A company that sells servo drives needs a small AC servo motor to sell beside them under its own name, made under contract. Its customers build packaging, labelling and pick-and-place machines. They need an axis that positions precisely and stays put when the power fails. The motor has a holding brake and an encoder built in, and its leads end in plugs for the drive's existing harness.

The motor hangs from its flange in cramped machines, with the shaft opening facing into a covered mechanism. A pull on a lead must not reach the joints inside. A repair shop must be able to open and realign the encoder without disturbing the motor or brake.

This is a middle-priced product: cost matters, but a failed axis costs the customer more. The maker is a contract motor builder with its own winding, machining and test shops. Local suppliers do casting, moulding, presswork, electronics, heat treatment and finishing.

| Item | Target or limit |
|---|---|
| Volume | 6,000 a year |
| Rating | 100 W continuous, 0.32 Nm at 3000 rpm; 0.96 Nm peak; 5000 rpm top |
| Supply | 240 V drive set for 8 poles; 1.38 A, 4.2 A peak |
| Mounting | 40 mm square flange, 30 h7 pilot 2.5 high, two M4 cap screws at opposite corners on a 46 mm circle |
| Shaft | 8 h6 x 25, 3 x 3 x 16 key, M3 end thread |
| Shaft load | 60 N radial at mid-key, 30 N axial |
| Brake | 24 V DC ±10%; holds 0.32 Nm unpowered; play up to 2° |
| Encoder | 5 V, 2048 lines, A, B, Z and U, V, W |
| Plugs | Mini-Universal MATE-N-LOK, 4, 2 and 15 ways |
| Size without leads | 155 mm behind flange face; 36 mm from axis on the outlet side, 22 mm on the others |
| Mass with leads | 0.9 kg |
| Heat | 40 °C air, on a 200 x 200 x 6 aluminium plate; winding rise up to 80 K (class B) |
| Protection | IP54, except shaft opening and plugs |
| Rating label | Flat of at least 30 x 20 mm |

The designer's answer:

**What decides the design**

Three demands compete inside a 40 mm square: torque, brake force and a way out for the heat. The radial load acts 14.5 mm ahead of the flange face. With bearing centres at 3.5 and 103 mm behind it, the front bearing carries 60 × 117.5 / 99.5 = 71 N and the rear one 11 N.

**1. Order along the shaft: motor, brake, encoder**

The winding's heat leaves through the flange, so the stator stack starts 15 mm behind the flange face. Putting the brake in front would add its 39 mm of plate and housing to that path. The encoder goes last, where it can be opened alone. Flange, frame, middle plate, brake housing and cover end at 137 mm. The cover screws' heads stand 0.7 mm further out.

**2. Two corners for mounting, two for holding the motor together**

The M4 screws need two corners of the body cut away. The relief leaves 3.75 mm from screw axis to body, and a cap head needs 3.5 mm. That leaves the other two corners for M3 tie bolts, which run from the brake housing into the flange. To carry 0.96 Nm by friction at 18 mm radius, with a coefficient of 0.15, each bolt needs 0.96 / (0.15 × 0.018 × 2) = 180 N. Round spigots centre the joints.

The frame is a 6063 extrusion, bored to 35 and 36 mm. A die-cast frame loses here. One degree of draft over 60 mm takes 1 mm a side, and the wall at the relieved corners is only 1.25 mm. Flange, middle plate and brake housing are A380 castings with turned registers.

**3. A closed stator ring, wound by needle**

The drive expects eight poles, and twelve slots give one coil per tooth with short end turns. The stack is 36 mm outside, 20 mm in the bore and 35 mm long. Rated torque asks for a gap shear of 0.32 / (2 × 11.0 cm³) = 14.5 kPa, and the peak for three times that.

Separate teeth would hold more copper, but they put twelve joints into a yoke that is only 1.5 mm thick behind the slots. I keep one-piece laminations. A 0.8 mm needle works in a 1.0 mm lane between coils and lays 50 turns of 0.315 mm wire on each tooth. Polyester film lines the slots, and a second film fills the lane afterwards.

The wire carries 17.7 A/mm², which is high. Copper loss is 3 × 1.38² × 4 Ω = 23 W cold. Heat-conducting epoxy therefore joins the end turns to the frame, and the stack is shrunk in with 0.05 mm. A set screw in a stack notch backs up the fit.

**4. A rotor with less cogging**

Eight poles and twelve slots cog every 15°. The rotor has two rows of magnets turned 7.5° to each other, so the two rows oppose. At 5000 rpm a 1.7 g magnet pulls outward with about 4 N on 97 mm² of glue, or 0.04 MPa. Glass tape backs up the glue and leaves 0.3 mm to the stator bore.

The C45 shaft sees 60 N × 18 mm at the front bearing, which is 21.5 MPa in bending on 8 mm. Doubled for the notch effect of the bearing's press fit, that is 43 MPa, against a fatigue strength of over 200 MPa. A 608 bearing with a rating of about 3.3 kN is far from its limit at 71 N and the washer's 37 N of preload.

**5. Heat must not move the encoder disc**

The rear 606 bearing is clamped, and the front one slides in its seat against a 37 N wave washer. Aluminium grows more than steel, and the difference is taken up at the front, away from the encoder. A forward pull of 30 N stays below the washer's force, but only just when hot: 0.07 mm of extra room at 53 N/mm takes 3.7 N off it. Another 0.06 mm from length tolerances would use up the rest, so a shim, not in the model yet, must set the washer's room. A rearward push adds to it, so the spring-steel retainer must hold 67 N; its clamping force and stress are still to be worked out.

**6. A brake that grips on two faces**

Six springs of 11 N press an armature on a friction disc, and the disc on a fixed plate. At 11 mm mean radius and a cautious friction of 0.3, two faces hold 66 × 2 × 0.011 × 0.3 = 0.44 Nm. One face would hold 0.22 Nm and fail.

The new air gap is 0.1 mm, set by three ground spacers, the ground armature and the turned thickness of the disc. On a hot coil at 21.6 V I estimate a pull of 93 N across 0.2 mm. Springs 10% strong need 73 N.

Play has two sources. The disc's broached square has 0.08 mm on its 12 mm hub, about 1°. The armature has 0.15 mm on its spacers at 14.4 mm radius, or 0.6°.

**7. An optical encoder beside a switched magnet**

A magnetic sensor on the shaft end would be shorter. However, the brake's pole face is under 30 mm away, and its stray field changes whenever the brake switches. A glass disc with 2048 lines ignores it. The optical gap is 0.15 mm, set with a shim.

The disc's hub slides and turns on a plain shaft end until two set screws lock it. Slots in the carrier then trim the angle by 4.8° each way. The wires fold behind the board, so the cover can be drawn back with the plug still in.

**8. Three leads out of one side**

The power, brake and encoder leads each have a moulded outlet with a rubber seal and a crimped ferrule that takes a pull. The power ferrule is a hexagon behind a bulkhead in the hood. The earth core has a slack loop, so it comes taut after the phases. The tallest outlet reaches 32 mm from the axis. The label sits on the frame's plain side, 3.5 mm above centre to clear the relieved corner.

**Making it, at 6,000 a year**

- Housings: die-cast with draft. Flange, plate and brake housing are then turned where they centre something; the cover is drilled and tapped, but not turned.
- Frame: sawn extrusion, bored in one chucking, then milled under the hood.
- Laminations, brake plates and retainer: stamped. The brake plates are also ground.
- Magnet cup, rotor cores and brake hub: pressed and sintered.
- Shaft, balance rings, spacers and encoder hub: turned from bar.
- Insulators, carrier, outlets and plug shell: moulded in glass-filled plastic, open and shut where possible.
- Outlet seals: moulded nitrile. Cover gasket and label are die-cut.
- Friction disc: hot-pressed, fine-turned and broached.
- Tie bolts: headed and rolled. Brake springs: coiled.
- Slot films: creased hot and cut to length.
- Connection ring and encoder board: circuit boards.
- Bought: bearings, magnets, wire, resin, code disc, sensor, LED, plugs, O-rings and standard screws.

**Assembly and service**

1. Bond the stack, insulate and wind it, and solder on the connection ring. Shrink it into the frame.
2. Solder the power leads, pot the winding, fit the earth lug and close the hood.
3. Build, magnetise and balance the rotor. Guide it in from the front and add the flange.
4. Close the brake on the middle plate and test its gap, release and torque on the bench.
5. Slide the brake on and press the hub in through the fixed plate. Add the brake housing and tie bolts.
6. Fit the brake outlet, rear bearing and retainer.
7. Fit the encoder, align it with the rotor held on a pole, and close the cover.
8. Fit plugs, key and label.

For encoder service, two cover screws come out. The tie bolts stay tight.

**Check against the brief**

| Target | Verdict |
|---|---|
| 0.32 and 0.96 Nm at 1.38 and 4.2 A | To be tested |
| 5000 rpm | Back-EMF 0.32 / 1.38 / √3 × 524 rad/s = 70 V, well under the supply; to be tested |
| Mounting, shaft, plugs | Met at nominal sizes; the M4 heads clear the body by only 0.25 mm, which the play in their 4.5 mm holes can use up, so the holes should shrink to 4.3 mm, which leaves 0.1 mm without thinning the 1.25 mm wall, and the extrusion and its paint are to be checked there |
| 60 N radial | Met: 71 N on a bearing rated 3.3 kN; 43 MPa in the shaft with its notch, against over 200 MPa |
| 30 N axial | To be tested: forward against about 33 N from the hot washer once a shim sets its room, rearward on the retainer |
| Brake holds 0.32 Nm | 0.44 Nm worked out at friction 0.3; to be tested |
| Brake release at 21.6 V | To be tested, hot and worn |
| Play up to 2° | 1.6° at nominal sizes; to be tested at the limits and after wear |
| Encoder signals | Disc and sensor provide them; alignment to be tested on each motor |
| 155 mm long | Met: 137.7 mm |
| 36 and 22 mm from axis | Met: 32 and 20.1 mm |
| 0.9 kg | Met: 0.77 kg estimated |
| Rise up to 80 K | 62 K estimated; to be tested, also with the brake at 26.4 V |
| IP54 | To be tested |
| Lead pull | To be tested |
| Label flat | Met: carries 35 x 25 mm |
| Middle price | Not costed |

Weak spots:

- The winding depends on good potting and has no temperature sensor, because the plugs have no pin for one. The drive's overload trip must guard it, and the buyer has yet to confirm a setting.
- The brake's release margin shrinks with wear: at 0.23 mm I expect only 78 N against 73 N. That stays open; springs a tenth softer would need 65 N and still hold 0.39 Nm, and are to be worked out before release.
- There is no shaft seal, so the machine's cover must keep liquid away.
- The brake and encoder leads leave upward and need bending room above their outlets. The power lead leaves forward and must turn within 38 mm of the machine's plate. Whether the machines have this room is a question for the buyer.

design.py (build123d, millimetres) builds the pieces and their assembly, and ends with product, the parts list, where each made piece names the folder of its shop programs. Its other words: bodies: what moves as one, the first standing still; joins: how the copies of a body hold; joints: a tree, each at 0 in the pose drawn; after: joints that move first; stops: copies that meet at the end of a range; springs: their two ends; cables: drawn only; order: each copy with the way it comes from, and how far; show: about six seconds of the product at work; stands: false if it is held, hung or bolted down; mounted: what a wall, door or bench holds; in_place: wound, tied or threaded where it sits; yearly: how many are made in a year; spec: the ratings, loads, sizes and flows of such a product; drives: what moves each axis; tools: tool points with their payload. Part 1 of 3:

FILE: design.py
"""100 W AC servo motor: 40 mm flange, 8 poles, 12 slots, 24 V holding brake, 2048-line commutation encoder.

Pieces on the motor's axis are built along their own z, which points to the rear; their y is up.
A station is a distance behind the flange face.
"""
from functools import cache
from math import cos, radians, sin, tan

from build123d import *


# ---- Stations
AXIS_HEIGHT = 27.5
FRAME_AT, PLATE_AT, HOUSING_AT, GASKET_AT, COVER_AT, END_AT = 5, 65, 68, 104, 105.2, 137
HOOD_AT, FITTING_AT, OUTLET_AT, LABEL_AT = 52, 86.5, 128, 35.5
STACK_AT = 15
CUP_AT = 71.5
REAR_BEARING_AT, ENCODER_AT = 100.05, 106  # the bearing stands nearly flush, so that its retainer's ears lie flat under their screws

# ---- Body section and mounting face (40 mm servo flange: pilot 30 h7, two M4 on a 46 circle)
SQUARE, CORNER_R = 40, 2.5
RELIEF, RELIEF_R, RELIEF_EDGE_R = 8, 5.5, 2
BOLT_R, MOUNT_ANGLES, TIE_ANGLES = 23, (45, 225), (135, 315)
PILOT_D, PILOT_H, SHAFT_HOLE_D = 29.99, 2.5, 10.4
LEAD, BORE_LEAD = 0.3, 0.5  # lead-in chamfers
STOCK = 0.4  # on the machined faces of castings
CLEAR = {2: 2.2, 2.5: 2.9, 3: 3.4, 4: 4.5}  # clearance holes
PITCH = {2: 0.4, 2.5: 0.45, 3: 0.5}
TAP_DRILL = {2: 1.6, 2.5: 2.05, 3: 2.5}
POINT = 0.3  # a 118 degree drill point, per diameter

# ---- Spigots and their O-rings
FRONT_REGISTER_D, REGISTER_D, SPIGOT_PLAY, SPIGOT_H = 35, 36, 0.04, 3.5
CORD, GROOVE_FROM, GROOVE_W, GROOVE_DEPTH = 1, 0.9, 1.5, 0.8

# ---- Bearings (bore, outside, width, inner ring's outside) and the inside of the flange
FRONT_BEARING, REAR_BEARING = (8, 22, 7, 12.5), (6, 17, 6, 9.3)
BALL_R, RACE_DEPTH = 1.6, 0.5
FRONT_SEAT_D, REAR_SEAT_D = 22.01, 17.005  # G6, in which the front bearing slides, and H6
JOURNAL_END = REAR_BEARING_AT + REAR_BEARING[2]
WAVE_OD, WAVE_ID, WAVE_T, WAVE_ROOM, WAVE_FREE = 21.7, 16.5, 0.25, 0.8, 1.5
FLANGE_HUB_D, FLANGE_HUB_TOP, FLANGE_POCKET_D, FLANGE_POCKET_FLOOR, FLANGE_RIB = 26, 7.5, 30.6, 4, 1.6
FLANGE_DRAFT, CORE_DRAFT, CAST_R = 1.5, 4, 0.6
RETAINER_T, RETAINER_D, RETAINER_ID, RETAINER_EAR_D, RETAINER_ANGLES = 0.8, 18.6, 13, 4.3, (60, 240)
DIMPLE_D, DIMPLE_H = 1, 0.3  # midway between its screws, two dimples of the retainer press the outer ring on its shoulder
DIMPLES = [(0, side * (RETAINER_D + RETAINER_ID) / 4) for side in (1, -1)]

# ---- Frame and tie bolts
FRAME_L, EXTRUDED_BORE = PLATE_AT - FRAME_AT, 34.4
WINDOW_AT, WINDOW_Y, WINDOW_W, WINDOW_L = 59, 2.2, 8, 4
EARTH_AT, EARTH_Y, EARTH_TURN, STATOR_SCREW_AT = 59.5, -5.6, -40, 47
TIE_L, TIE_THREAD, TIE_SHANK_D = 103.5, 9, 2.7

# ---- Stator
SLOTS, FIRST_TOOTH = 12, 60
SHEETS, SHEET_T = 100, 0.35
STACK_L = SHEETS * SHEET_T
STATOR_D, STATOR_BORE, TOOTH_W = 36.05, 20, 2.6  # 0.05 shrink fit, of which half is left at full heat
SLOT_TOP, TOOTH_ROOT, SLOT_MOUTH, SLOT_R = 10.6, 16, 1.4, 0.4
STACK_NOTCH_W, STACK_NOTCH_FLOOR, STACK_NOTCH_R, STACK_NOTCHES, STACK_TURN = 2.1, 17, 0.25, 3, 90
INSULATOR_D, INSULATOR_BORE, INSULATOR_T, INSULATOR_DRAFT = 34.8, 20.2, 2.5, 1  # its thickness is the creepage from the end turns to the iron
INNER_FENCE, OUTER_FENCE, LUG = (0.9, TOOTH_W, 1.5), (1.2, 4, 2.7), (0.8, 2, 0.8)  # radial, across, high
FILM_T, LINER_MOUTH, SEPARATOR_FOOT = 0.2, 1.2, 2.3
FILM_L = STACK_L + 2 * INSULATOR_T
# A 0.8 needle winds each tooth through the slot's mouth and the lane between two coils, which then takes the phase separator.
# A coil side of 7.5 mm2 holds 52 turns of 0.315 wire (0.35 over the enamel) in square layers, and 59 nested; 50 give 0.32 Nm at 1.38 A and 0.96 Nm at 4.2 A, hot.
# A phase has 4.0 ohms. With brake and iron, 39 W leave at the rating: on a 200 x 200 x 6 plate the potted winding rises about 62 K of class B's 80.
TURNS, MAGNET_WIRE, COIL_FROM, COIL_TO, NEEDLE_LANE, COIL_BEND = 50, 0.315, 11.05, TOOTH_ROOT - FILM_T, 1, 0.1
RING_D, BOARD_T, TAIL_R, TAIL_ANGLE, TAIL_HOLE, TAIL_OUT = 34.4, 1.6, 14, 7.5, 0.55, 0.8
PHASE_PAD_R, PHASE_HOLE = 12, 1  # the joints lie outside the bore, and their rotor side is buried in the resin
PLUG_DEPTH = 4  # of the plugs that keep the resin out of the hood's threads
TEETH = [FIRST_TOOTH + k * 360 / SLOTS for k in range(SLOTS)]
PHASE_ANGLES = [tooth - TAIL_ANGLE for tooth in TEETH[:3]]
SLOT_ANGLES = [tooth + 180 / SLOTS for tooth in TEETH]
FENCE_TOP = INSULATOR_T + OUTER_FENCE[2]
RING_AT, RESIN_AT = STACK_AT + STACK_L + FENCE_TOP, STACK_AT - FENCE_TOP - LUG[2]

# ---- Rotor (servo shaft end 8 h6 x 25 with a 3 x 3 key)
SHAFT_D, SHAFT_OUT, SHAFT_END_AT = 7.995, 25, 114.5
JOURNAL_FIT, PRESS_FIT = 0.006, 0.025
COLLAR_D, CORE_BORE, WAIST_D, HUB_BORE, NECK_D, ENCODER_BORE = 10.5, 9, 8.9, 8, 7.8, 6
KEY_W, KEY_L, KEYWAY_W, KEYWAY_DEPTH, KEY_AT = 3, 16, 2.98, 1.8, -14.5  # keyway 3 P9
END_THREAD, END_DRILL = 8, 10
ENCODER_SEAT_D = ENCODER_BORE - 0.01  # it has no flat, so that the encoder's hub locks at any angle and depth
POLES, ROWS, SKEW, CORE_AF = 8, 2, 7.5, 14
CORE_L = STACK_L / ROWS
MAGNET_W, MAGNET_D, MAGNET_L, TAPE_T = 5.6, 19, 17.4, 0.2
BALANCE_D, BALANCE_T = 18.5, 3
CAP_WALL, CAP_END, CAP_L, CAP_R = 0.45, 1.5, 23.8, 0.5

# ---- Middle plate and brake housing
PLATE_T, DISH_D, DISH_FLOOR, PLATE_BORE, LOBE_D, LOBE_TOP = HOUSING_AT - PLATE_AT, 31, 3, 13, 5, -1.5
BRAKE_THREAD, BRAKE_DRILL = 4.6, 6.2
HOUSING_L, HOUSING_DRAFT = GASKET_AT - HOUSING_AT, 0.8  # the sides lean for the die
CAVITY_D, CAVITY_DEPTH, CAVITY_DRAFT, REGISTER_L = 35.3, 33.5, 1.4, 4.2
REAR_HUB_D, REAR_HUB_H, SHOULDER_D = 21.4, 3, 14.5
RIM_D, RIM_H, RIM_BORE = 34.6, 4, 32.06
REAR_SCREW_R, PHASING_ANGLES = 12, (0, 180)
COVER_THREAD, COVER_DRILL = 5, 6.8
BRAKE_LEAD_HOLE = 4.5

# ---- Brake
# Six springs give 66 N: two faces at 11 mm hold 0.58 Nm with a friction of 0.4, and 0.44 Nm with 0.3.
# At 95 C and 21.6 V the magnet pulls 170 N across the new gap, 93 N across 0.2 and 78 N across 0.23: with springs 10% strong it still lifts after 0.1 of wear.
CUP_D, CUP_BORE, CUP_L, CUP_BOSS_D, CUP_BOSS_H, CUP_HOLE = 33.4, 9.6, 18.5, 12.9, 1.5, 2.5
POCKET_ID, POCKET_OD, POCKET_DEPTH, LEAD_SLOT = 17, 24, 15, 4
BRAKE_R, BRAKE_SCREW_ANGLES = 14.4, (30, 150, 270)
SPRINGS, SPRING_D, SPRING_WIRE, SPRING_COILS, SPRING_FREE, SPRING_FITTED, SPRING_POCKET_D = 6, 3, 0.5, 14, 14.8, 11, 3.2
AIR_GAP, ARMATURE_D, ARMATURE_BORE, ARMATURE_T, NOTCH_W, NOTCHES = 0.1, 33, 10, 2.8, 3.95, 6  # on the spacers the armature can turn 0.6 degrees
LINING_D, LINING_ID, LINING_T, LINING_RELIEF, DISC_COLLAR_D = 24, 20, 3, 0.3, 18.6
FIXED_T, FIXED_BORE, SPACER_D = 2, 19.4, 3.8  # the hub goes in through the closed brake
SPACER_L = AIR_GAP + ARMATURE_T + LINING_T  # steel ground and the disc fine-turned: the gap stays within 0.03
HUB_AF, HUB_R, HUB_L, HUB_AT, HUB_LEAD, HUB_PLAY = 12, 1.2, 4.5, 93.4, 0.2, 0.08  # in the disc's broached square the hub can turn 1 degree
BRAKE_COIL_PLAY, PUNCH_LAND = 0.1, 0.15  # a flat land keeps a sintering punch from ending in a feather edge
POLE_AT = CUP_AT + CUP_L

# ---- Encoder
CARRIER_D, CARRIER_ID, CARRIER_H, CARRIER_FOOT, CARRIER_DRAFT = 32, 28.8, 11.6, 2.5, 1
CARRIER_WINDOW, WINDOW_ANGLES = 8, (0, 90, 180)
TAB_FROM, TAB_W, PHASING_SLOT = 9.8, 7, (4, 2.3)
POST_R, POST_D, POST_HOLE, POST_DEPTH, POST_ANGLES = 13.3, 4.4, 1.85, 7.2, (135, 315)
# Two pins locate the board, and the housing's rim the carrier's turned foot: the sensor stays within 0.05 of its tracks.
PIN_R, PIN_D, PIN_H, PIN_POST_D, PIN_PLAY, PIN_ANGLES = 13.7, 1.5, 1.5, 2.8, 0.04, (30, 205)
TRACK_R, LED_D, LED_FLANGE_D, LED_AT, LED_H, LED_PITCH, LED_LEAD_DROP, LED_LEAD_OUT = 9, 3, 3.8, 3.5, 5.2, 2.54, 1.5, 2.3
HOLDER_D, HOLDER_TOP, HOLDER_WEB, LED_PLAY = 5.8, 8, 1.2, 0.08
ENCODER_HUB_D, ENCODER_HUB_L, NOSE_D, NOSE_L, SET_SCREW_AT = 11, 8.95, 8.4, 2, 5.75
HUB_SCREW_L, HUB_SCREW_ANGLES = 2.5, WINDOW_ANGLES[:2]
DISC_D, DISC_BORE, DISC_T = 21, 8, 1
OPTICAL_GAP = 0.15  # set with a shim; the lines, 27.6 um apart, face the sensor and keep 86% of their contrast
BOARD_D, BOARD_NOTCH_W, BOARD_NOTCH_FROM, BOARD_HOLE, LED_PAD_R, LED_HOLE = 31.8, 4.2, 10.1, 2.4, 13.4, 0.6
SOCKET_Y, SOCKET_SIZE, BOARD_PLUG_SIZE, MATED_H, WAYS, WAY_PITCH = 3.5, (17, 3, 4.7), (15.6, 1.9, 5), 6.3, 15, 1  # Molex Pico-Clasp
SOCKET_LOCK = (4.5, 1.5)
SENSOR_SIZE = (5, 5, 0.9)
BOARD_AT = ENCODER_AT + CARRIER_H
ENCODER_HUB_AT = BOARD_AT - SENSOR_SIZE[2] - OPTICAL_GAP - DISC_T - ENCODER_HUB_L

# ---- Encoder cover
COVER_L, COVER_DRAFT, COVER_EDGE_R = END_AT - COVER_AT, 0.9, 1  # the sides lean for the die
COVER_MOUTH_D, COVER_CAVITY_D, COVER_CAVITY_DRAFT, COVER_END_T = 34.85, 33.4, 1.8, 2
COVER_NOTCH, COVER_NOTCH_H, COVER_NOTCH_R = 7.2, 3.5, 3.2
COVER_SCREWS, RECESS_W, RECESS_DEPTH = ((-17, 10), (17, -10)), 6, 1.8
CORNER_CORE_D, CORNER_CORE_DEPTH = 4.2, 14
GASKET_T, GASKET_SQUEEZE, GASKET_BORE, GASKET_HOLE = 1.5, 0.3, 34.7, 2.6  # the cover stops on the housing's rim

# ---- Outlets
CABLE_D, POWER_CABLE_D, BRAKE_SLEEVE_D, BRAKE_SHRINK_D, BRAKE_NECK_D, BRAKE_NECK_L = 7, 7.5, 3.3, 4, 3.4, 11
CORE_WIRE, SIGNAL_WIRE = 1.3, 0.6
HOOD_L, HOOD_W, HOOD_H, HOOD_WALL, HOOD_DRAFT, HOOD_R, HOOD_CHAMFER = 27, 21, 12, 1.6, 2, 1.2, 6.2
HOOD_SCREW_Y, HOOD_SEAT, HOOD_NOTCH_W, HOOD_FOOT_D, HOOD_CABLE_H = 7.5, 4.7, 5.6, 4.4, 5.3
HOOD_SEAL_T, SEAL_SQUEEZE, SEAL_WALL, SEAL_HOLE, SEAL_OVERSIZE = 1.2, 0.3, 3.2, 7, 1
FERRULE_L, FERRULE_WALL, FERRULE_DEPTH = 2.5, 0.6, 4.7
POWER_FERRULE_AF, POWER_FERRULE_L, BULKHEAD_T, BULKHEAD_DRAFT = 10, 3, 1.6, 1  # a pull of 100 N presses it on the bulkhead with 4 MPa
BRAKE_FERRULE = (5.6, 3, 2)
GROMMET_WALL, GROMMET_RIM, GROMMET_L, GROMMET_GRIP = 0.8, 0.7, 3.2, 0.2
FITTING_D, FITTING_T, FITTING_BOSS_D, FITTING_H, FITTING_SCREW_Y, FITTING_HOLE = 22, 2.2, 11.2, 5, 8.5, 3.6
LEAD_BUSH_D, LEAD_BUSH_H, LEAD_BUSH_NECK, LEAD_BUSH_SQUEEZE, LEAD_PITCH = 7.2, 3.4, 2.6, 0.5, 2
BLOCK_L, BLOCK_W, BLOCK_H, BLOCK_R, BLOCK_DRAFT, BLOCK_Y = 16, 24, 9, 1.5, 1, -1.5
BLOCK_SCREWS, BLOCK_SEAT, BLOCK_COUNTERBORE, CABLE_HOLE = ((-4, 8), (4, -8)), 7, 4.7, 7.2
CABLE_BUSH_D, CABLE_BUSH_H, CABLE_BUSH_SQUEEZE, BLOCK_POCKET, BLOCK_POCKETS = 10, 7, 1.2, (6.6, 4), ((2.9, 8.2), (-2.9, -8.2))
LABEL_L, LABEL_H, LABEL_T, LABEL_R, LABEL_UP = 35, 25, 0.1, 0.8, 3.5

# ---- Plugs (Mini-Universal MATE-N-LOK) and the encoder plug's shell
PLUG_PITCH, PLUG_L, SILO_L, SILO_W, PLUG_RIM, LIP_L, LIP_H = 4.14, 23.7, 9.4, 3.74, 1.6, 1, 0.7
LATCH_W = 3.4
LATCH = ((-12.1, 0), (-12.1, 1.2), (-17.2, 1.6), (-18.1, 2.2), (-18.1, 3.5), (-17.5, 3.5), (-16.8, 2.5), (-6, 2.8), (-4.6, 1.8), (-4.6, 1), (-5.8, 0.2), (-6.8, 0.5), (-6.8, 1.4), (-10.3, 1.3), (-10.3, 0))
CAVITY_REAR_D, CAVITY_FRONT_D, THROAT_D, THROAT = 3.4, 2.9, 2.2, (-13, -11)
CONTACT_D, CONTACT_FROM, CONTACT_TO, CONTACT_BARB = 2.1, -18, -1.5, 0.35
SHELL_L, SHELL_W, SHELL_LOW, SHELL_HIGH, SHELL_RAMP, SHELL_WALL, SHELL_DRAFT = 34.5, 27.5, 6, 9.8, (9.5, 21.5), 1.9, 1
SHELL_NOTCH, SHELL_WINDOW, SHELL_TO_TIP = (6.5, 10.5), (23.5, 4), 49.5
SHELL_SCREW, SHELL_SEAT, SHELL_BOSS_D, SHELL_COUNTERBORE, SHELL_EDGE_R = (10.7, 8.7), 3.7, 7, 4.3, 0.7
NUT_AF, NUT_SEAT, NUT_PLAY = 4, 4.4, 0.05
SHELL_RIB_AT, SHELL_TONGUE, SHELL_PLAY = 4.6, (15, 19, 1.2, 1.5), 0.15
SHRINK_D, SHRINK_OUT, SHRINK_IN, SHRINK_PINCH = 8.2, 18, 7, 0.55

# ---- Where the plugs and leads lie
ENCODER_PLUG_PLACE = ((7.5, -80, 16.2), (16, -34.5, -62))
BRAKE_PLUG_PLACE = ((50, -114.5, 16.5), (-25, 16.5, -50))
POWER_PLUG_PLACE = ((85, 66, 5.64), (0, 0, 180))
LYING = POWER_CABLE_D / 2
ENCODER_ROUTE = ((121.5, 2.5, 71), (107.5, 12, 80), (83, 23.5, 87.5), (51.5, 29, 89), (21.5, 23.5, 85), (-5.5, 18, 77), (-28, 13.5, 62), (-37, 10.5, 45.5), (-36, 4.5, 28.5), (-28.5, -3.5, 18.5))
POWER_ROUTE = ((19, -1, 55.5), (0.5, 3, 58), (-15, 13, 52.5), (-24, 23.5, 35.5), (-19, 23.5, 15.5), (-2.5, 16, 4.5), (10, 7.5, LYING), (46, -10, LYING), (71, -11.5, LYING), (105, -6, LYING), (141, 15, 4), (146, 42.5, 4))
BRAKE_ROUTE = ((55, 7, 63), (33, 24, 60), (17, 39, 51.5), (-2.5, 54, 32), (-19.5, 51, 13.5), (-28, 25.5, 5), (-28, -15, 5), (-18, -28, 2), (4.5, -46.5, 4), (16.5, -73, 6))

UP = (Align.CENTER, Align.CENTER, Align.MIN)
DOWN = (Align.CENTER, Align.CENTER, Align.MAX)


# ======================================================================== shared sketches and cutters
def polar(r, angle):
    return r * cos(radians(angle)), r * sin(radians(angle))


def around(r, angles, z=0):
    return [(*polar(r, a), z) for a in angles]


def lean(height, draft):
    return height * tan(radians(draft))


def half_section(points):
    """The (radius, z) outline of a round feature."""
    with BuildSketch(Plane.XZ) as section:
        Polygon(*points, align=None)
    return section.sketch


def bush_section(bore, outside, length, inner=0, outer=0, z=0):
    """Half section of a ring with chamfers inside and outside."""
    a, b, top = bore / 2, outside / 2, z + length
    points = [(a, z + inner), (a + inner, z), (b - outer, z), (b, z + outer), (b, top - outer), (b - outer, top), (a + inner, top), (a, top - inner)]
    return half_section(list(dict.fromkeys(points)))


def body_outline(inset=0.0):
    """The body's section: a square with two corners relieved for the mounting screws."""
    half = SQUARE / 2
    with BuildSketch() as outline:
        Rectangle(SQUARE - 2 * inset, SQUARE - 2 * inset)
        with Locations((half, half), (-half, -half)):
            RectangleRounded(2 * (RELIEF + inset), 2 * (RELIEF + inset), RELIEF_R + inset, mode=Mode.SUBTRACT)
        rim = [v for v in outline.vertices() if max(abs(v.X), abs(v.Y)) > half - inset - 0.01]
        fillet([v for v in rim if v.X * v.Y < 0], CORNER_R - inset)
        fillet([v for v in outline.vertices() if v.X * v.Y > 0 and max(abs(v.X), abs(v.Y)) > half - inset - 0.01], RELIEF_EDGE_R - inset)
    return outline.sketch


def drafted_body(z, length, draft):
    """A cast length of the body, narrowing to the rear."""
    with BuildPart() as body:
        loft([Pos(0, 0, z) * body_outline(), Pos(0, 0, z + length) * body_outline(lean(length, draft))], ruled=True)
    return body.part


def blind_thread(d, thread, drill):
    """A tapped blind hole, from z = 0 downward."""
    r = TAP_DRILL[d] / 2
    with BuildPart() as hole:
        revolve(half_section([(0, 0), (d / 2, 0), (d / 2, -thread), (r, -thread), (r, -drill), (0, -drill - 2 * r * POINT)]), Axis.Z)
    return hole.part


def taper_pin(d, height, draft):
    """A core pin or boss that narrows from d at z = 0 toward height (which may be negative)."""
    with BuildPart() as pin:
        revolve(half_section([(0, 0), (d / 2, 0), (d / 2 - lean(abs(height), draft), height), (0, height)]), Axis.Z)
    return pin.part


def edges_at(shape, z):
    """The edges that lie flat at a height."""
    return [e for e in shape.edges() if abs(e.bounding_box().min.Z - z) + abs(e.bounding_box().max.Z - z) < 0.01]


def roof(z, draft=0.0, y=0.0):
    """The flat top of a body piece at z: x runs to the rear, z points out of the motor."""
    return Plane(origin=(y, SQUARE / 2 - lean(z, draft), z), x_dir=(0, -sin(radians(draft)), cos(radians(draft))), z_dir=(0, cos(radians(draft)), sin(radians(draft))))


HOOD_SEAT_PLANE = roof(HOOD_AT - FRAME_AT)
FITTING_PLANE = roof(FITTING_AT - HOUSING_AT, HOUSING_DRAFT).offset(-lean(STOCK, HOUSING_DRAFT))
OUTLET_PLANE = roof(OUTLET_AT - COVER_AT, COVER_DRAFT, BLOCK_Y)
HOOD_SCREWS = ((0, HOOD_SCREW_Y), (0, -HOOD_SCREW_Y))
FITTING_SCREWS = ((0, FITTING_SCREW_Y), (0, -FITTING_SCREW_Y))
ROOF_TAP = 8  # goes through the wall at every outlet screw


def spigot_outline(bore, z, way):
    """(radius, z) along a spigot with its O-ring groove, from the joint face at z to the tip."""
    r, root = (bore - SPIGOT_PLAY) / 2, bore / 2 - GROOVE_DEPTH
    steps = [(r, 0), (r, GROOVE_FROM), (root, GROOVE_FROM), (root, GROOVE_FROM + GROOVE_W), (r, GROOVE_FROM + GROOVE_W), (r, SPIGOT_H - LEAD), (r - LEAD, SPIGOT_H)]
    return [(radius, z + way * h) for radius, h in steps]


# ======================================================================== housing
BEYOND = SQUARE * 0.75  # a radius outside the corners


def front_flange_casting():
    top, hub_top = FRAME_AT + STOCK, FLANGE_HUB_TOP + STOCK
    tip = top + SPIGOT_H
    # the hub stands lower than the spigot, in a ring pocket with four ribs
    with BuildPart() as pockets:
        with BuildSketch(Plane.XY.offset(hub_top)) as plan:
            Circle(FLANGE_POCKET_D / 2 - lean(tip - hub_top, CORE_DRAFT))
            Circle(FLANGE_HUB_D / 2 - STOCK, mode=Mode.SUBTRACT)
            for angle in MOUNT_ANGLES[0], TIE_ANGLES[0]:
                Rectangle(SQUARE, FLANGE_RIB, rotation=angle, mode=Mode.SUBTRACT)
            fillet(plan.vertices(), 1)
        extrude(amount=FLANGE_POCKET_FLOOR - hub_top, taper=CORE_DRAFT)
        fillet(edges_at(pockets, FLANGE_POCKET_FLOOR), CAST_R)
    with BuildPart() as casting:
        with BuildSketch(Plane.XY.offset(top)):
            RectangleRounded(SQUARE, SQUARE, CORNER_R)
        extrude(amount=-top - STOCK, taper=FLANGE_DRAFT)
        with Locations((0, 0, -STOCK)):
            add(taper_pin(PILOT_D + 3 * STOCK, -PILOT_H, CORE_DRAFT))
        with Locations((0, 0, top)):
            add(taper_pin(FRONT_REGISTER_D + 3 * STOCK, SPIGOT_H, CORE_DRAFT))
        with Locations((0, 0, tip)):
            add(taper_pin(FLANGE_POCKET_D + LEAD / 2, hub_top - tip, CORE_DRAFT), mode=Mode.SUBTRACT)
        add(pockets.part, mode=Mode.SUBTRACT)
        with Locations((0, 0, hub_top)):
            add(taper_pin(FRONT_BEARING[1] - STOCK * 1.5, -FLANGE_HUB_TOP - WAVE_ROOM, CORE_DRAFT), mode=Mode.SUBTRACT)
        fillet(edges_at(casting, STOCK - WAVE_ROOM), CAST_R)
        with Locations((0, 0, STOCK - WAVE_ROOM)):
            add(taper_pin(SHAFT_HOLE_D - 1.5 * STOCK, -PILOT_H, CORE_DRAFT), mode=Mode.SUBTRACT)
    return casting.part


FLANGE_FRONT = [(SHAFT_HOLE_D / 2 + LEAD, -PILOT_H), (PILOT_D / 2 - LEAD, -PILOT_H), (PILOT_D / 2, LEAD - PILOT_H), (PILOT_D / 2, 0), (BEYOND, 0)]
FLANGE_BORE = [(FRONT_SEAT_D / 2 + LEAD, FLANGE_HUB_TOP), (FRONT_SEAT_D / 2, FLANGE_HUB_TOP - LEAD), (FRONT_SEAT_D / 2, -WAVE_ROOM), (SHAFT_HOLE_D / 2, -WAVE_ROOM), (SHAFT_HOLE_D / 2, LEAD - PILOT_H)]
FLANGE_SPIGOT = spigot_outline(FRONT_REGISTER_D, FRAME_AT, 1)
FLANGE_SPIGOT_BORE = FLANGE_POCKET_D + LEAD


def make_front_flange():
    tip, inside = FRAME_AT + SPIGOT_H, FLANGE_SPIGOT_BORE / 2
    with BuildPart() as flange:
        add(front_flange_casting())
        # turned: pilot, both faces, spigot and bearing seat
        revolve(half_section([*FLANGE_FRONT, (BEYOND, FRAME_AT), *FLANGE_SPIGOT, (inside, tip), (inside, FLANGE_HUB_TOP), *FLANGE_BORE]), Axis.Z, mode=Mode.INTERSECT)
        with Locations(*around(BOLT_R, MOUNT_ANGLES)):
            Hole(CLEAR[4] / 2)
        with Locations(*around(BOLT_R, TIE_ANGLES)):
            Hole(3 / 2)
    return flange.part


def frame_section():
    with BuildSketch() as section:
        add(body_outline())
        Circle(EXTRUDED_BORE / 2, mode=Mode.SUBTRACT)
        with Locations(*around(BOLT_R, TIE_ANGLES)):
            Circle(CLEAR[3] / 2, mode=Mode.SUBTRACT)
    return section.sketch


FRAME_BORE = [(REGISTER_D / 2 + LEAD, FRAME_L), (REGISTER_D / 2, FRAME_L - 2 * LEAD), (REGISTER_D / 2, STACK_AT - FRAME_AT), (FRONT_REGISTER_D / 2, STACK_AT - FRAME_AT), (FRONT_REGISTER_D / 2, 2 * LEAD), (FRONT_REGISTER_D / 2 + LEAD, 0)]
WINDOW, EARTH_SCREW, STATOR_SCREW = (WINDOW_AT - HOOD_AT, WINDOW_Y), (EARTH_AT - HOOD_AT, EARTH_Y), (STATOR_SCREW_AT - HOOD_AT, 0)
FRAME_TAPS = (*HOOD_SCREWS, EARTH_SCREW)


def make_frame():
    with BuildPart() as frame:
        extrude(frame_section(), FRAME_L)
        revolve(half_section([(0, 0), (0, FRAME_L), *FRAME_BORE]), Axis.Z, mode=Mode.SUBTRACT)
        # under the hood: the window for the phase leads, and threads for hood, earth and stator
        with BuildSketch(HOOD_SEAT_PLANE):
            with Locations(WINDOW):
                SlotOverall(WINDOW_W, WINDOW_L, rotation=90)
            with Locations(*FRAME_TAPS):
                Circle(2.5 / 2)
            with Locations(STATOR_SCREW):
                Circle(2 / 2)
        extrude(amount=-ROOF_TAP, mode=Mode.SUBTRACT)
    return frame.part


def middle_plate_casting():
    front, tip = -STOCK, -STOCK - SPIGOT_H
    with BuildPart() as casting:
        add(drafted_body(front, PLATE_T + 2 * STOCK, FLANGE_DRAFT))
        with Locations((0, 0, front)):
            add(taper_pin(REGISTER_D + 3 * STOCK, -SPIGOT_H, CORE_DRAFT))
        with Locations((0, 0, PLATE_T + STOCK)):
            add(taper_pin(REGISTER_D + 3 * STOCK, SPIGOT_H, CORE_DRAFT))
        with Locations((0, 0, tip)):
            add(taper_pin(DISH_D, DISH_FLOOR - tip, CORE_DRAFT), mode=Mode.SUBTRACT)
        fillet(edges_at(casting, DISH_FLOOR), 2 * CAST_R)
        with Locations(*around(BRAKE_R, BRAKE_SCREW_ANGLES, DISH_FLOOR)):
            add(taper_pin(LOBE_D, LOBE_TOP - DISH_FLOOR, CORE_DRAFT))
        with Locations((0, 0, DISH_FLOOR)):
            add(taper_pin(PLATE_BORE - 1.5 * STOCK, 2 * SPIGOT_H, CORE_DRAFT), mode=Mode.SUBTRACT)
    return casting.part


PLATE_FRONT, PLATE_REAR = spigot_outline(REGISTER_D, 0, -1), spigot_outline(REGISTER_D, PLATE_T, 1)
PLATE_BACK = CUP_AT - PLATE_AT
PLATE_PILOT = [(PLATE_BORE / 2 + LEAD, PLATE_BACK), (PLATE_BORE / 2, PLATE_BACK - LEAD), (PLATE_BORE / 2, -SPIGOT_H)]


def make_middle_plate():
    with BuildPart() as plate:
        add(middle_plate_casting())
        revolve(half_section([*PLATE_FRONT[::-1], (BEYOND, 0), (BEYOND, PLATE_T), *PLATE_REAR, *PLATE_PILOT]), Axis.Z, mode=Mode.INTERSECT)
        with Locations(*around(BOLT_R, TIE_ANGLES)):
            Hole(CLEAR[3] / 2)
        with Locations(*around(BRAKE_R, BRAKE_SCREW_ANGLES, PLATE_BACK)):
            add(blind_thread(2, BRAKE_THREAD, BRAKE_DRILL), mode=Mode.SUBTRACT)
    return plate.part


SEAT_FROM, SEAT_TO = REAR_BEARING_AT - HOUSING_AT, ENCODER_AT - HOUSING_AT


def brake_housing_casting():
    rear = HOUSING_L + STOCK
    with BuildPart() as casting:
        add(drafted_body(-STOCK, rear + STOCK, HOUSING_DRAFT))
        with Locations((0, 0, rear)):
            add(taper_pin(RIM_D + 3 * STOCK, RIM_H, CORE_DRAFT))
        with Locations((0, 0, rear + RIM_H)):
            add(taper_pin(RIM_BORE - 2 * STOCK, SEAT_TO - HOUSING_L - RIM_H, CORE_DRAFT), mode=Mode.SUBTRACT)
        with Locations((0, 0, -STOCK)):
            add(taper_pin(CAVITY_D, CAVITY_DEPTH + STOCK, CAVITY_DRAFT), mode=Mode.SUBTRACT)
        with Locations((0, 0, CAVITY_DEPTH)):
            add(taper_pin(REAR_HUB_D, -REAR_HUB_H, CORE_DRAFT))
        fillet(edges_at(casting, CAVITY_DEPTH), 0.8)
        with Locations((0, 0, SEAT_TO + STOCK)):
            add(taper_pin(REAR_BEARING[1] - 1.5 * STOCK, SEAT_FROM - SEAT_TO, CORE_DRAFT), mode=Mode.SUBTRACT)
        with Locations((0, 0, SEAT_FROM + STOCK)):
            add(taper_pin(SHOULDER_D - 1.5 * STOCK, -REAR_HUB_H, CORE_DRAFT), mode=Mode.SUBTRACT)
    return casting.part


RIM_TOP = HOUSING_L + RIM_H
HOUSING_REGISTER = [(REGISTER_D / 2 + LEAD, 0), (REGISTER_D / 2, 2 * LEAD), (REGISTER_D / 2, REGISTER_L), (REGISTER_D / 2 - 1, REGISTER_L + 1)]
HOUSING_RIM = [(RIM_D / 2 - LEAD, RIM_TOP), (RIM_D / 2, RIM_TOP - LEAD), (RIM_D / 2, HOUSING_L), (BEYOND, HOUSING_L)]
HOUSING_SEAT = [(RIM_BORE / 2 + LEAD, RIM_TOP), (RIM_BORE / 2, RIM_TOP - LEAD), (RIM_BORE / 2, SEAT_TO), (REAR_SEAT_D / 2 + LEAD, SEAT_TO), (REAR_SEAT_D / 2, SEAT_TO - LEAD),
                (REAR_SEAT_D / 2, SEAT_FROM), (SHOULDER_D / 2, SEAT_FROM), (SHOULDER_D / 2, CAVITY_DEPTH - REAR_HUB_H - 1)]


def make_brake_housing():
    with BuildPart() as housing:
        add(brake_housing_casting())
        revolve(half_section([*HOUSING_RIM, (BEYOND, 0), *HOUSING_REGISTER, *HOUSING_SEAT[::-1]]), Axis.Z, mode=Mode.INTERSECT)
        with Locations(*around(BOLT_R, TIE_ANGLES)):
            Hole(CLEAR[3] / 2)
        with Locations(*around(REAR_SCREW_R, RETAINER_ANGLES + PHASING_ANGLES, SEAT_TO)):
            Cylinder(2 / 2, ROOF_TAP, align=DOWN, mode=Mode.SUBTRACT)
        with Locations(*[(x, y, HOUSING_L) for x, y in COVER_SCREWS]):
            add(blind_thread(2.5, COVER_THREAD, COVER_DRILL), mode=Mode.SUBTRACT)
        with BuildSketch(FITTING_PLANE):
            Circle(BRAKE_LEAD_HOLE / 2)
            with Locations(*FITTING_SCREWS):
                Circle(2.5 / 2)
        extrude(amount=-ROOF_TAP, mode=Mode.SUBTRACT)
    return housing.part


def corner_notches():
    """Room for the tie bolts' heads."""
    with BuildSketch() as notches:
        with Locations((-SQUARE / 2, SQUARE / 2), (SQUARE / 2, -SQUARE / 2)):
            RectangleRounded(2 * COVER_NOTCH, 2 * COVER_NOTCH, COVER_NOTCH_R)
    return notches.sketch


COVER_MOUTH_L = HOUSING_AT + RIM_TOP - COVER_AT


def encoder_cover_casting():
    with BuildPart() as casting:
        add(drafted_body(0, COVER_L, COVER_DRAFT))
        fillet(casting.faces().sort_by(Axis.Z)[-1].edges(), COVER_EDGE_R)
        mouth, cavity, depth = COVER_MOUTH_D / 2, COVER_CAVITY_D / 2, COVER_L - COVER_END_T
        revolve(half_section([(0, 0), (mouth + LEAD, 0), (mouth + 0.05, LEAD), (mouth, COVER_MOUTH_L), (cavity, COVER_MOUTH_L), (cavity - lean(depth - COVER_MOUTH_L, COVER_CAVITY_DRAFT), depth), (0, depth)]), Axis.Z, mode=Mode.SUBTRACT)
        fillet(edges_at(casting, depth), 1)
        extrude(corner_notches(), COVER_NOTCH_H, taper=CORE_DRAFT, mode=Mode.SUBTRACT)
        with Locations(*around(BOLT_R - 0.5, TIE_ANGLES, COVER_NOTCH_H)):
            add(taper_pin(CORNER_CORE_D, CORNER_CORE_DEPTH, 2.6), mode=Mode.SUBTRACT)
        with BuildSketch(Plane.XY.offset(COVER_L)):
            for x, y in COVER_SCREWS:
                with Locations((x * SQUARE / 2 / abs(x), y)):
                    SlotCenterToCenter(SQUARE - 2 * abs(x), RECESS_W)
        extrude(amount=-RECESS_DEPTH, taper=10, mode=Mode.SUBTRACT)
    return casting.part


def make_encoder_cover():
    with BuildPart() as cover:
        add(encoder_cover_casting())
        with Locations(*COVER_SCREWS):
            Hole(CLEAR[2.5] / 2)
        with BuildSketch(OUTLET_PLANE):
            Circle(CABLE_HOLE / 2)
            with Locations(*BLOCK_SCREWS):
                Circle(2.5 / 2)
        extrude(amount=-ROOF_TAP, mode=Mode.SUBTRACT)
    return cover.part


def make_cover_gasket():
    with BuildPart() as gasket:
        with BuildSketch():
            add(body_outline(lean(HOUSING_L, HOUSING_DRAFT)))
            add(corner_notches(), mode=Mode.SUBTRACT)
            Circle(GASKET_BORE / 2, mode=Mode.SUBTRACT)
            with Locations(*COVER_SCREWS):
                Circle(GASKET_HOLE / 2, mode=Mode.SUBTRACT)
        extrude(amount=GASKET_T)
    return gasket.part


def make_tie_bolt():
    head_d, head_h, key = CAP_HEADS[3]
    with BuildPart() as bolt:
        shank, start = TIE_SHANK_D / 2, TIE_THREAD - TIE_L
        revolve(half_section([(0, -TIE_L), (1.5 - LEAD, -TIE_L), (1.5, LEAD - TIE_L), (1.5, start), (shank, start), (shank, 0), (head_d / 2, 0), (head_d / 2, head_h - LEAD), (head_d / 2 - LEAD, head_h), (0, head_h)]), Axis.Z)
        with BuildSketch(Plane.XY.offset(head_h)):
            RegularPolygon(key / 2, 6, major_radius=False)
        extrude(amount=-head_h * SOCKET_DEPTH, mode=Mode.SUBTRACT)
    return bolt.part


def make_label():
    with BuildPart() as label:
        with BuildSketch():
            RectangleRounded(LABEL_L, LABEL_H, LABEL_R)
        extrude(amount=LABEL_T)
    return label.part


# ======================================================================== stator
HALF_SLOT = 180 / SLOTS


def slot_corners():
    """One slot, along x, between parallel-sided teeth: (x, y, corner radius)."""
    shoulder = lean(SLOT_TOP, HALF_SLOT) - TOOTH_W / 2 / cos(radians(HALF_SLOT))
    root = Vector(TOOTH_ROOT, -TOOTH_W / 2).rotate(Axis.Z, HALF_SLOT)
    side = [(STATOR_BORE / 2 - 0.6, SLOT_MOUTH / 2, 0), (SLOT_TOP, SLOT_MOUTH / 2, 0), (SLOT_TOP, shoulder, 0), (root.X, root.Y, SLOT_R)]
    return [*[(x, -y, r) for x, y, r in side], (TOOTH_ROOT / cos(radians(HALF_SLOT)), 0, 0), *side[::-1]]


def slot_outline(corners):
    with BuildSketch() as one:
        Polygon(*[c[:2] for c in corners], align=None)
        fillet(one.vertices().group_by(Axis.X)[-2], SLOT_R)
    return one.sketch


def slots(corners):
    with BuildSketch() as pattern:
        with PolarLocations(0, SLOTS, HALF_SLOT):
            add(slot_outline(corners))
    return pattern.sketch


WINDING_ROOM = slot_corners()[2:-2]  # a slot without its mouth


def make_lamination():
    with BuildPart() as sheet:
        with BuildSketch():
            Circle(STATOR_D / 2)
            Circle(STATOR_BORE / 2, mode=Mode.SUBTRACT)
            add(slots(slot_corners()), mode=Mode.SUBTRACT)
            with PolarLocations(STACK_NOTCH_FLOOR + STACK_NOTCH_W / 2, STACK_NOTCHES):  # they line the sheets up, and the top one takes the stator screw
                RectangleRounded(STACK_NOTCH_W, STACK_NOTCH_W, STACK_NOTCH_R, mode=Mode.SUBTRACT)
        extrude(amount=SHEET_T)
    return sheet.part


def make_slot_liner():
    """Folded film that lines one slot, along x, from lip to lip; it stands out of the stack at both ends."""
    with BuildPart() as liner:
        with BuildSketch() as section:
            Polygon(*[c[:2] for c in WINDING_ROOM], align=None)
            fillet(section.vertices(), SLOT_R)
            offset(amount=-FILM_T, mode=Mode.SUBTRACT)
            with Locations((SLOT_TOP, 0)):
                Rectangle(4 * FILM_T, LINER_MOUTH, mode=Mode.SUBTRACT)
        extrude(amount=FILM_L)
    return liner.part


SEPARATOR_FROM = SLOT_TOP + FILM_T


def make_phase_separator():
    """A hairpin of film between two coils; its feet lap the liner's lips and close the slot."""
    start = (Align.MIN, Align.CENTER)
    with BuildSketch() as fold:
        Circle(NEEDLE_LANE / 2)
        Circle(NEEDLE_LANE / 2 - FILM_T, mode=Mode.SUBTRACT)
        split(bisect_by=Plane.YZ)
    with BuildPart() as separator:
        with BuildSketch() as section:
            with Locations((COIL_TO, 0)):
                add(fold.sketch)
            with Locations((SEPARATOR_FROM, 0)):
                Rectangle(FILM_T, SEPARATOR_FOOT, align=start)
                Rectangle(COIL_TO - SEPARATOR_FROM, NEEDLE_LANE, align=start)
                Rectangle(COIL_TO - SEPARATOR_FROM, NEEDLE_LANE - 2 * FILM_T, align=start, mode=Mode.SUBTRACT)
            corners = [v for v in section.vertices() if v.X < COIL_FROM and abs(v.Y) < LINER_MOUTH / 2]
            fillet([v for v in corners if abs(v.Y) > (NEEDLE_LANE - FILM_T) / 2], FILM_T)
            fillet([v for v in section.vertices().group_by(Axis.X)[0] if abs(v.Y) < LINER_MOUTH / 2], 2 * FILM_T)
        extrude(amount=FILM_L)
    return separator.part


@cache
def make_tooth_insulator():
    """One moulding covers an end of all teeth. The liners' ends stand in its slots, and clock it."""
    flanks_meet, start = TOOTH_W / 2 / sin(radians(HALF_SLOT)), (Align.MIN, Align.CENTER)
    with BuildPart() as insulator:
        with BuildSketch():
            Circle(INSULATOR_D / 2)
            Circle(INSULATOR_BORE / 2, mode=Mode.SUBTRACT)
            add(slots([(flanks_meet, 0), *WINDING_ROOM[1:-1]]), mode=Mode.SUBTRACT)
        extrude(amount=INSULATOR_T)
        # fences hold the end turns; the outer ones carry the connection ring, which their lugs clock
        for r, (radial, across, high) in (INSULATOR_BORE / 2, INNER_FENCE), (TOOTH_ROOT, OUTER_FENCE):
            with BuildSketch(Plane.XY.offset(INSULATOR_T)):
                with PolarLocations(r, SLOTS):
                    Rectangle(radial, across, align=start)
            extrude(amount=high, taper=INSULATOR_DRAFT)
        with Locations((0, 0, FENCE_TOP)):
            with PolarLocations(TOOTH_ROOT + LEAD, SLOTS):
                Box(*LUG, align=(*start, Align.MIN))
    return insulator.part


TAIL_TOP = RING_AT - STACK_AT + BOARD_T + TAIL_OUT


@cache
def make_coil():
    """The turns on one tooth, which lies along x, with both ends."""
    half = TOOTH_W / 2 + FILM_T
    with BuildPart() as coil:
        for r in COIL_FROM, COIL_TO:
            build = lean(r, HALF_SLOT) - NEEDLE_LANE / 2 / cos(radians(HALF_SLOT)) - half
            with BuildSketch(Plane.YZ.offset(r)):
                with Locations((0, STACK_L / 2)):
                    RectangleRounded(2 * (half + build), FILM_L + 2 * build, build + COIL_BEND)
        loft(ruled=True)
        with BuildSketch(Plane.YZ):
            with Locations((0, STACK_L / 2)):
                RectangleRounded(2 * half, FILM_L, COIL_BEND)
        extrude(amount=STATOR_D, mode=Mode.SUBTRACT)
        chamfer(coil.faces().sort_by(Axis.X)[-1].inner_wires()[0].edges(), FILM_T * 0.6)  # it lies in the liner's fold
        with Locations(*around(TAIL_R, (TAIL_ANGLE, -TAIL_ANGLE), TAIL_TOP)):
            Cylinder(MAGNET_WIRE / 2, TAIL_TOP - STACK_L - INSULATOR_T - MAGNET_WIRE, align=DOWN)
    return coil.part


RING_NOTCH = (RING_D - 2 * TOOTH_ROOT - LEAD, LUG[1] + 0.5)


def ring_outline():
    with BuildSketch() as outline:
        Circle(RING_D / 2)
        Circle(STATOR_BORE / 2, mode=Mode.SUBTRACT)
        with PolarLocations(RING_D / 2, SLOTS, FIRST_TOOTH):
            RectangleRounded(*RING_NOTCH, 0.5, mode=Mode.SUBTRACT)
    return outline.sketch


def make_connection_ring():
    with BuildPart() as ring:
        extrude(ring_outline(), BOARD_T)
        with Locations(*around(TAIL_R, [a + side for a in TEETH for side in (-TAIL_ANGLE, TAIL_ANGLE)])):
            Hole(TAIL_HOLE / 2)
        with Locations(*around(PHASE_PAD_R, PHASE_ANGLES)):
            Hole(PHASE_HOLE / 2)
    return ring.part


def make_stator_resin():
    """Poured round a mandrel, it buries both ends of the winding and fills the slots' mouths; z is the station."""
    stack_end, coil, insulator = STACK_AT + STACK_L, make_coil(), make_tooth_insulator()
    with BuildPart() as resin:
        revolve(bush_section(STATOR_BORE, FRONT_REGISTER_D, STACK_AT - RESIN_AT, z=RESIN_AT), Axis.Z)
        revolve(bush_section(STATOR_BORE, REGISTER_D, RING_AT + BOARD_T - stack_end, z=stack_end), Axis.Z)
        with BuildSketch(Plane.XY.offset(STACK_AT)):
            with PolarLocations(SLOT_TOP, SLOTS, HALF_SLOT):
                Rectangle(SLOT_MOUTH, SLOT_MOUTH, align=(Align.MAX, Align.CENTER))
            Circle(STATOR_BORE / 2, mode=Mode.SUBTRACT)
        extrude(amount=STACK_L)
        # what soaks between the turns and the films is not drawn
        extrude(Pos(0, 0, STACK_AT - INSULATOR_T) * slots(WINDING_ROOM), FILM_L, dir=(0, 0, 1), mode=Mode.SUBTRACT)
        extrude(Pos(0, 0, RING_AT) * ring_outline(), BOARD_T, mode=Mode.SUBTRACT)
        with Locations(Location((0, 0, STACK_AT), (180, 0, 0)), (0, 0, stack_end)):
            add(insulator, mode=Mode.SUBTRACT)
        with Locations((0, 0, STACK_AT)):
            with PolarLocations(0, SLOTS):
                add(coil, mode=Mode.SUBTRACT)
        with BuildSketch(roof(HOOD_AT)):
            with Locations(*HOOD_SCREWS):
                Circle(CLEAR[2.5] / 2)
        extrude(amount=-PLUG_DEPTH, mode=Mode.SUBTRACT)
    return resin.part


# ======================================================================== rotor
# (diameter, station at which it ends), from the output end; z of the shaft is the station
SHAFT_STEPS = [(SHAFT_D, 0), (FRONT_BEARING[0] + JOURNAL_FIT, FRONT_BEARING[2]), (COLLAR_D, STACK_AT - BALANCE_T), (CORE_BORE + PRESS_FIT, STACK_AT + STACK_L + BALANCE_T), (WAIST_D, HUB_AT),
               (HUB_BORE + PRESS_FIT, HUB_AT + HUB_L), (NECK_D, REAR_BEARING_AT), (REAR_BEARING[0] + JOURNAL_FIT, JOURNAL_END), (ENCODER_SEAT_D, SHAFT_END_AT)]
CENTRE_D, END_CENTRE_D = 2.4, 3.8  # 60 degree centres


def shaft_outline():
    points, start = [(SHAFT_D / 2 - BORE_LEAD, -SHAFT_OUT)], BORE_LEAD - SHAFT_OUT
    for d, end in SHAFT_STEPS:
        points += [(d / 2, start), (d / 2, end)]
        start = end
    r = points.pop()[0]
    return points + [(r, SHAFT_END_AT - LEAD), (r - LEAD, SHAFT_END_AT)]


def make_shaft():
    with BuildPart() as shaft:
        revolve(half_section([(0, -SHAFT_OUT), *shaft_outline(), (CENTRE_D / 2, SHAFT_END_AT), (0, SHAFT_END_AT - CENTRE_D / 2 / tan(radians(30)))]), Axis.Z)
        with Locations(Location((0, 0, -SHAFT_OUT), (180, 0, 0))):
            add(blind_thread(3, END_THREAD, END_DRILL), mode=Mode.SUBTRACT)
            Cone(0, END_CENTRE_D / 2, END_CENTRE_D / 2 / tan(radians(30)), align=DOWN, mode=Mode.SUBTRACT)
        with BuildSketch(Plane.YZ.offset(SHAFT_D / 2 - KEYWAY_DEPTH)):
            with Locations((0, KEY_AT)):
                SlotOverall(KEY_L, KEYWAY_W, rotation=90)
        extrude(amount=KEY_W, mode=Mode.SUBTRACT)
    return shaft.part


def core_outline():
    with BuildSketch() as outline:
        RegularPolygon(CORE_AF / 2, POLES, major_radius=False, rotation=180 / POLES)
    return outline.sketch


def make_rotor_core():
    with BuildPart() as core:
        extrude(core_outline(), CORE_L)
        revolve(bush_section(CORE_BORE, 2 * CORE_AF, CORE_L, LEAD), Axis.Z, mode=Mode.INTERSECT)
    return core.part


def make_magnet():
    with BuildPart() as magnet:
        with BuildSketch():
            Circle(MAGNET_D / 2)
            with Locations((CORE_AF / 2, 0)):
                Rectangle(MAGNET_D, MAGNET_W, align=(Align.MIN, Align.CENTER), mode=Mode.INTERSECT)
        extrude(amount=MAGNET_L)
    return magnet.part


def make_magnet_tape():
    with BuildPart() as tape:
        revolve(bush_section(MAGNET_D, MAGNET_D + 2 * TAPE_T, STACK_L), Axis.Z)
    return tape.part


def make_balance_ring():
    with BuildPart() as ring:
        revolve(bush_section(CORE_BORE, BALANCE_D, BALANCE_T, LEAD, LEAD), Axis.Z)
    return ring.part


def make_key():
    with BuildPart() as key:
        with BuildSketch(Plane.YZ):
            SlotOverall(KEY_L, KEY_W, rotation=90)
        extrude(amount=KEY_W)
    return key.part

def make_shaft_cap():
    """Soft shipping cap, stretched over the key."""
    def stretched(wall):
        with BuildSketch() as shape:
            Circle(SHAFT_D / 2 + wall)
            top = SHAFT_D / 2 - KEYWAY_DEPTH + KEY_W
            with Locations((top - 0.1, KEY_W / 2), (top - 0.1, -KEY_W / 2)):
                Circle(wall + 0.1)
            make_hull()
        return shape.sketch

    with BuildPart() as cap:
        extrude(stretched(CAP_WALL), CAP_L)
        fillet(cap.faces().sort_by(Axis.Z)[0].edges(), CAP_R)
        extrude(Pos(0, 0, CAP_END) * stretched(0), CAP_L, mode=Mode.SUBTRACT)
    return cap.part


def bearing_ring(size, outer):
    bore, outside, width, split = size
    with BuildPart() as ring:
        if outer:
            revolve(bush_section(split + 0.04, outside, width, 0, LEAD), Axis.Z)
        else:
            revolve(bush_section(bore, split, width, LEAD, 0), Axis.Z)
        with Locations((0, 0, width / 2)):  # the row of balls, and its race in the inner ring
            Torus(split / 2 + BALL_R - RACE_DEPTH, BALL_R + 0.02 * (not outer), mode=Mode.ADD if outer else Mode.SUBTRACT)
    return ring.part


def make_front_outer_ring():
    return bearing_ring(FRONT_BEARING, True)


def make_front_inner_ring():
    return bearing_ring(FRONT_BEARING, False)


def make_rear_outer_ring():
    return bearing_ring(REAR_BEARING, True)


def make_rear_inner_ring():
    return bearing_ring(REAR_BEARING, False)


def make_wave_washer():
    """Three waves, at their free height."""
    rise = (WAVE_FREE - WAVE_T) / 2
    rims = [Edge.make_spline([(*polar(d / 2, a), rise * (1 - cos(radians(3 * a)))) for a in range(0, 360, 10)], periodic=True) for d in (WAVE_ID, WAVE_OD)]
    with BuildPart() as washer:
        extrude(Face.make_surface_from_curves(*rims), WAVE_T, dir=(0, 0, 1))
    return washer.part


def retainer_corners():
    """A lozenge round the bearing and both screws: (x, y, corner radius)."""
    slant = 90 - Vector(RETAINER_D / 2 - RETAINER_EAR_D / 2, (REAR_SCREW_R ** 2 - (RETAINER_D / 2 - RETAINER_EAR_D / 2) ** 2) ** 0.5).get_angle(Vector(1, 0))
    long, short = RETAINER_D / 2 / sin(radians(slant)), RETAINER_D / 2 / cos(radians(slant))
    return [(long, 0, RETAINER_EAR_D / 2), (0, short, RETAINER_D / 2), (-long, 0, RETAINER_EAR_D / 2), (0, -short, RETAINER_D / 2)]


def make_bearing_retainer():
    with BuildPart() as retainer:
        with BuildSketch() as outline:
            Polygon(*[c[:2] for c in retainer_corners()], align=None)
            fillet([v for v in outline.vertices() if abs(v.X) < 0.01], RETAINER_D / 2)
            fillet([v for v in outline.vertices() if abs(v.Y) < 0.01], RETAINER_EAR_D / 2)
            Circle(RETAINER_ID / 2, mode=Mode.SUBTRACT)
            with PolarLocations(REAR_SCREW_R, 2):
                Circle(CLEAR[2] / 2, mode=Mode.SUBTRACT)
        extrude(amount=RETAINER_T)
        for z, mode in (0, Mode.ADD), (RETAINER_T, Mode.SUBTRACT):
            with Locations(*[(x, y, z) for x, y in DIMPLES]):
                Cone(DIMPLE_D / 2, DIMPLE_D / 2 + DIMPLE_H, DIMPLE_H, align=DOWN, mode=mode)
    return retainer.part


# ======================================================================== brake
SPRING_ANGLES = [k * 360 / SPRINGS for k in range(SPRINGS)]
SPRING_POCKET_DEPTH = SPRING_FITTED - AIR_GAP


def coil_pocket():
    with BuildSketch() as pocket:
        Circle(POCKET_OD / 2)
        Rectangle(LEAD_SLOT, CUP_D, align=(Align.CENTER, Align.MIN))
        Circle(POCKET_ID / 2, mode=Mode.SUBTRACT)
    return pocket.sketch


def magnet_cup_blank(pole_stock=0.0):
    with BuildPart() as cup:
        Cylinder(CUP_D / 2, CUP_L + pole_stock, align=UP)
        revolve(half_section([(0, 0), (CUP_BOSS_D / 2, 0), (CUP_BOSS_D / 2, LEAD - CUP_BOSS_H), (CUP_BOSS_D / 2 - LEAD, -CUP_BOSS_H), (0, -CUP_BOSS_H)]), Axis.Z)
        Hole(CUP_BORE / 2)
        extrude(Pos(0, 0, CUP_L - POCKET_DEPTH) * coil_pocket(), CUP_L, mode=Mode.SUBTRACT)
    return cup.part


def make_magnet_cup():
    with BuildPart() as cup:
        add(magnet_cup_blank())
        with Locations(*around(BRAKE_R, BRAKE_SCREW_ANGLES)):
            Hole(CUP_HOLE / 2)
        with Locations(*around(BRAKE_R, SPRING_ANGLES, CUP_L)):
            Cylinder(SPRING_POCKET_D / 2, SPRING_POCKET_DEPTH, align=DOWN, mode=Mode.SUBTRACT)
    return cup.part


def make_brake_coil():
    with BuildPart() as coil:
        revolve(bush_section(POCKET_ID + 2 * BRAKE_COIL_PLAY, POCKET_OD - 2 * BRAKE_COIL_PLAY, POCKET_DEPTH - 0.5, LEAD, LEAD), Axis.Z)
    return coil.part


def make_brake_spring():
    with BuildPart() as spring:
        revolve(bush_section(SPRING_D - 2 * SPRING_WIRE, SPRING_D, SPRING_FITTED), Axis.Z)
    return spring.part


def notch(angle):
    """A round-ended notch in the rim of a brake plate."""
    with BuildSketch() as shape:
        with Locations(polar(BRAKE_R + NOTCH_W / 2, angle)):
            SlotCenterToCenter(NOTCH_W, NOTCH_W, rotation=angle)
    return shape.sketch


NOTCH_ANGLES = [BRAKE_SCREW_ANGLES[0] + k * 360 / NOTCHES for k in range(NOTCHES)]
LEAD_ANGLE = 90


def make_armature():
    with BuildPart() as armature:
        revolve(bush_section(ARMATURE_BORE, ARMATURE_D, ARMATURE_T), Axis.Z)
        for angle in NOTCH_ANGLES:
            extrude(notch(angle), ARMATURE_T, mode=Mode.SUBTRACT)
    return armature.part


def make_fixed_plate():
    with BuildPart() as plate:
        revolve(bush_section(FIXED_BORE, ARMATURE_D, FIXED_T), Axis.Z)
        extrude(notch(LEAD_ANGLE), FIXED_T, mode=Mode.SUBTRACT)
        with Locations(*around(BRAKE_R, BRAKE_SCREW_ANGLES)):
            Hole(CLEAR[2] / 2)
    return plate.part


DISC_TOP = LINING_T + FIXED_T


def friction_disc_blank(stock=0.0, draft=0.0):
    """Its collar stands in the fixed plate, so that the square bears on the hub's whole length."""
    with BuildPart() as disc:
        inner, outer, top, collar = LINING_ID / 2, LINING_D / 2, LINING_T + stock, DISC_COLLAR_D / 2
        revolve(half_section([(0, LINING_RELIEF), (inner - LINING_RELIEF, LINING_RELIEF), (inner + stock, -stock), (outer + lean(stock, 1), -stock), (outer - lean(top, 1), top), (inner + stock, top),
                              (inner - LINING_RELIEF, LINING_T - LINING_RELIEF), (collar, LINING_T - LINING_RELIEF), (collar - lean(FIXED_T, 2), DISC_TOP), (0, DISC_TOP)]), Axis.Z)
        with BuildSketch():
            RectangleRounded(HUB_AF + HUB_PLAY - 2 * stock, HUB_AF + HUB_PLAY - 2 * stock, HUB_R - stock)
        extrude(amount=DISC_TOP, taper=-draft, mode=Mode.SUBTRACT)
    return disc.part


def make_friction_disc():
    return friction_disc_blank()


def make_brake_hub():
    with BuildPart() as hub:
        with BuildSketch():
            RectangleRounded(HUB_AF - 2 * PUNCH_LAND, HUB_AF - 2 * PUNCH_LAND, HUB_R - PUNCH_LAND)
        extrude(amount=HUB_L)
        chamfer(hub.edges().filter_by(Plane.XY), LEAD)
        with BuildSketch(Plane.XY.offset(LEAD)):
            RectangleRounded(HUB_AF, HUB_AF, HUB_R)
        extrude(amount=HUB_L - 2 * LEAD)
        revolve(bush_section(HUB_BORE, 2 * HUB_AF, HUB_L, HUB_LEAD), Axis.Z, mode=Mode.INTERSECT)
    return hub.part


def make_spacer():
    with BuildPart() as spacer:
        revolve(bush_section(CLEAR[2], SPACER_D, SPACER_L), Axis.Z)
    return spacer.part
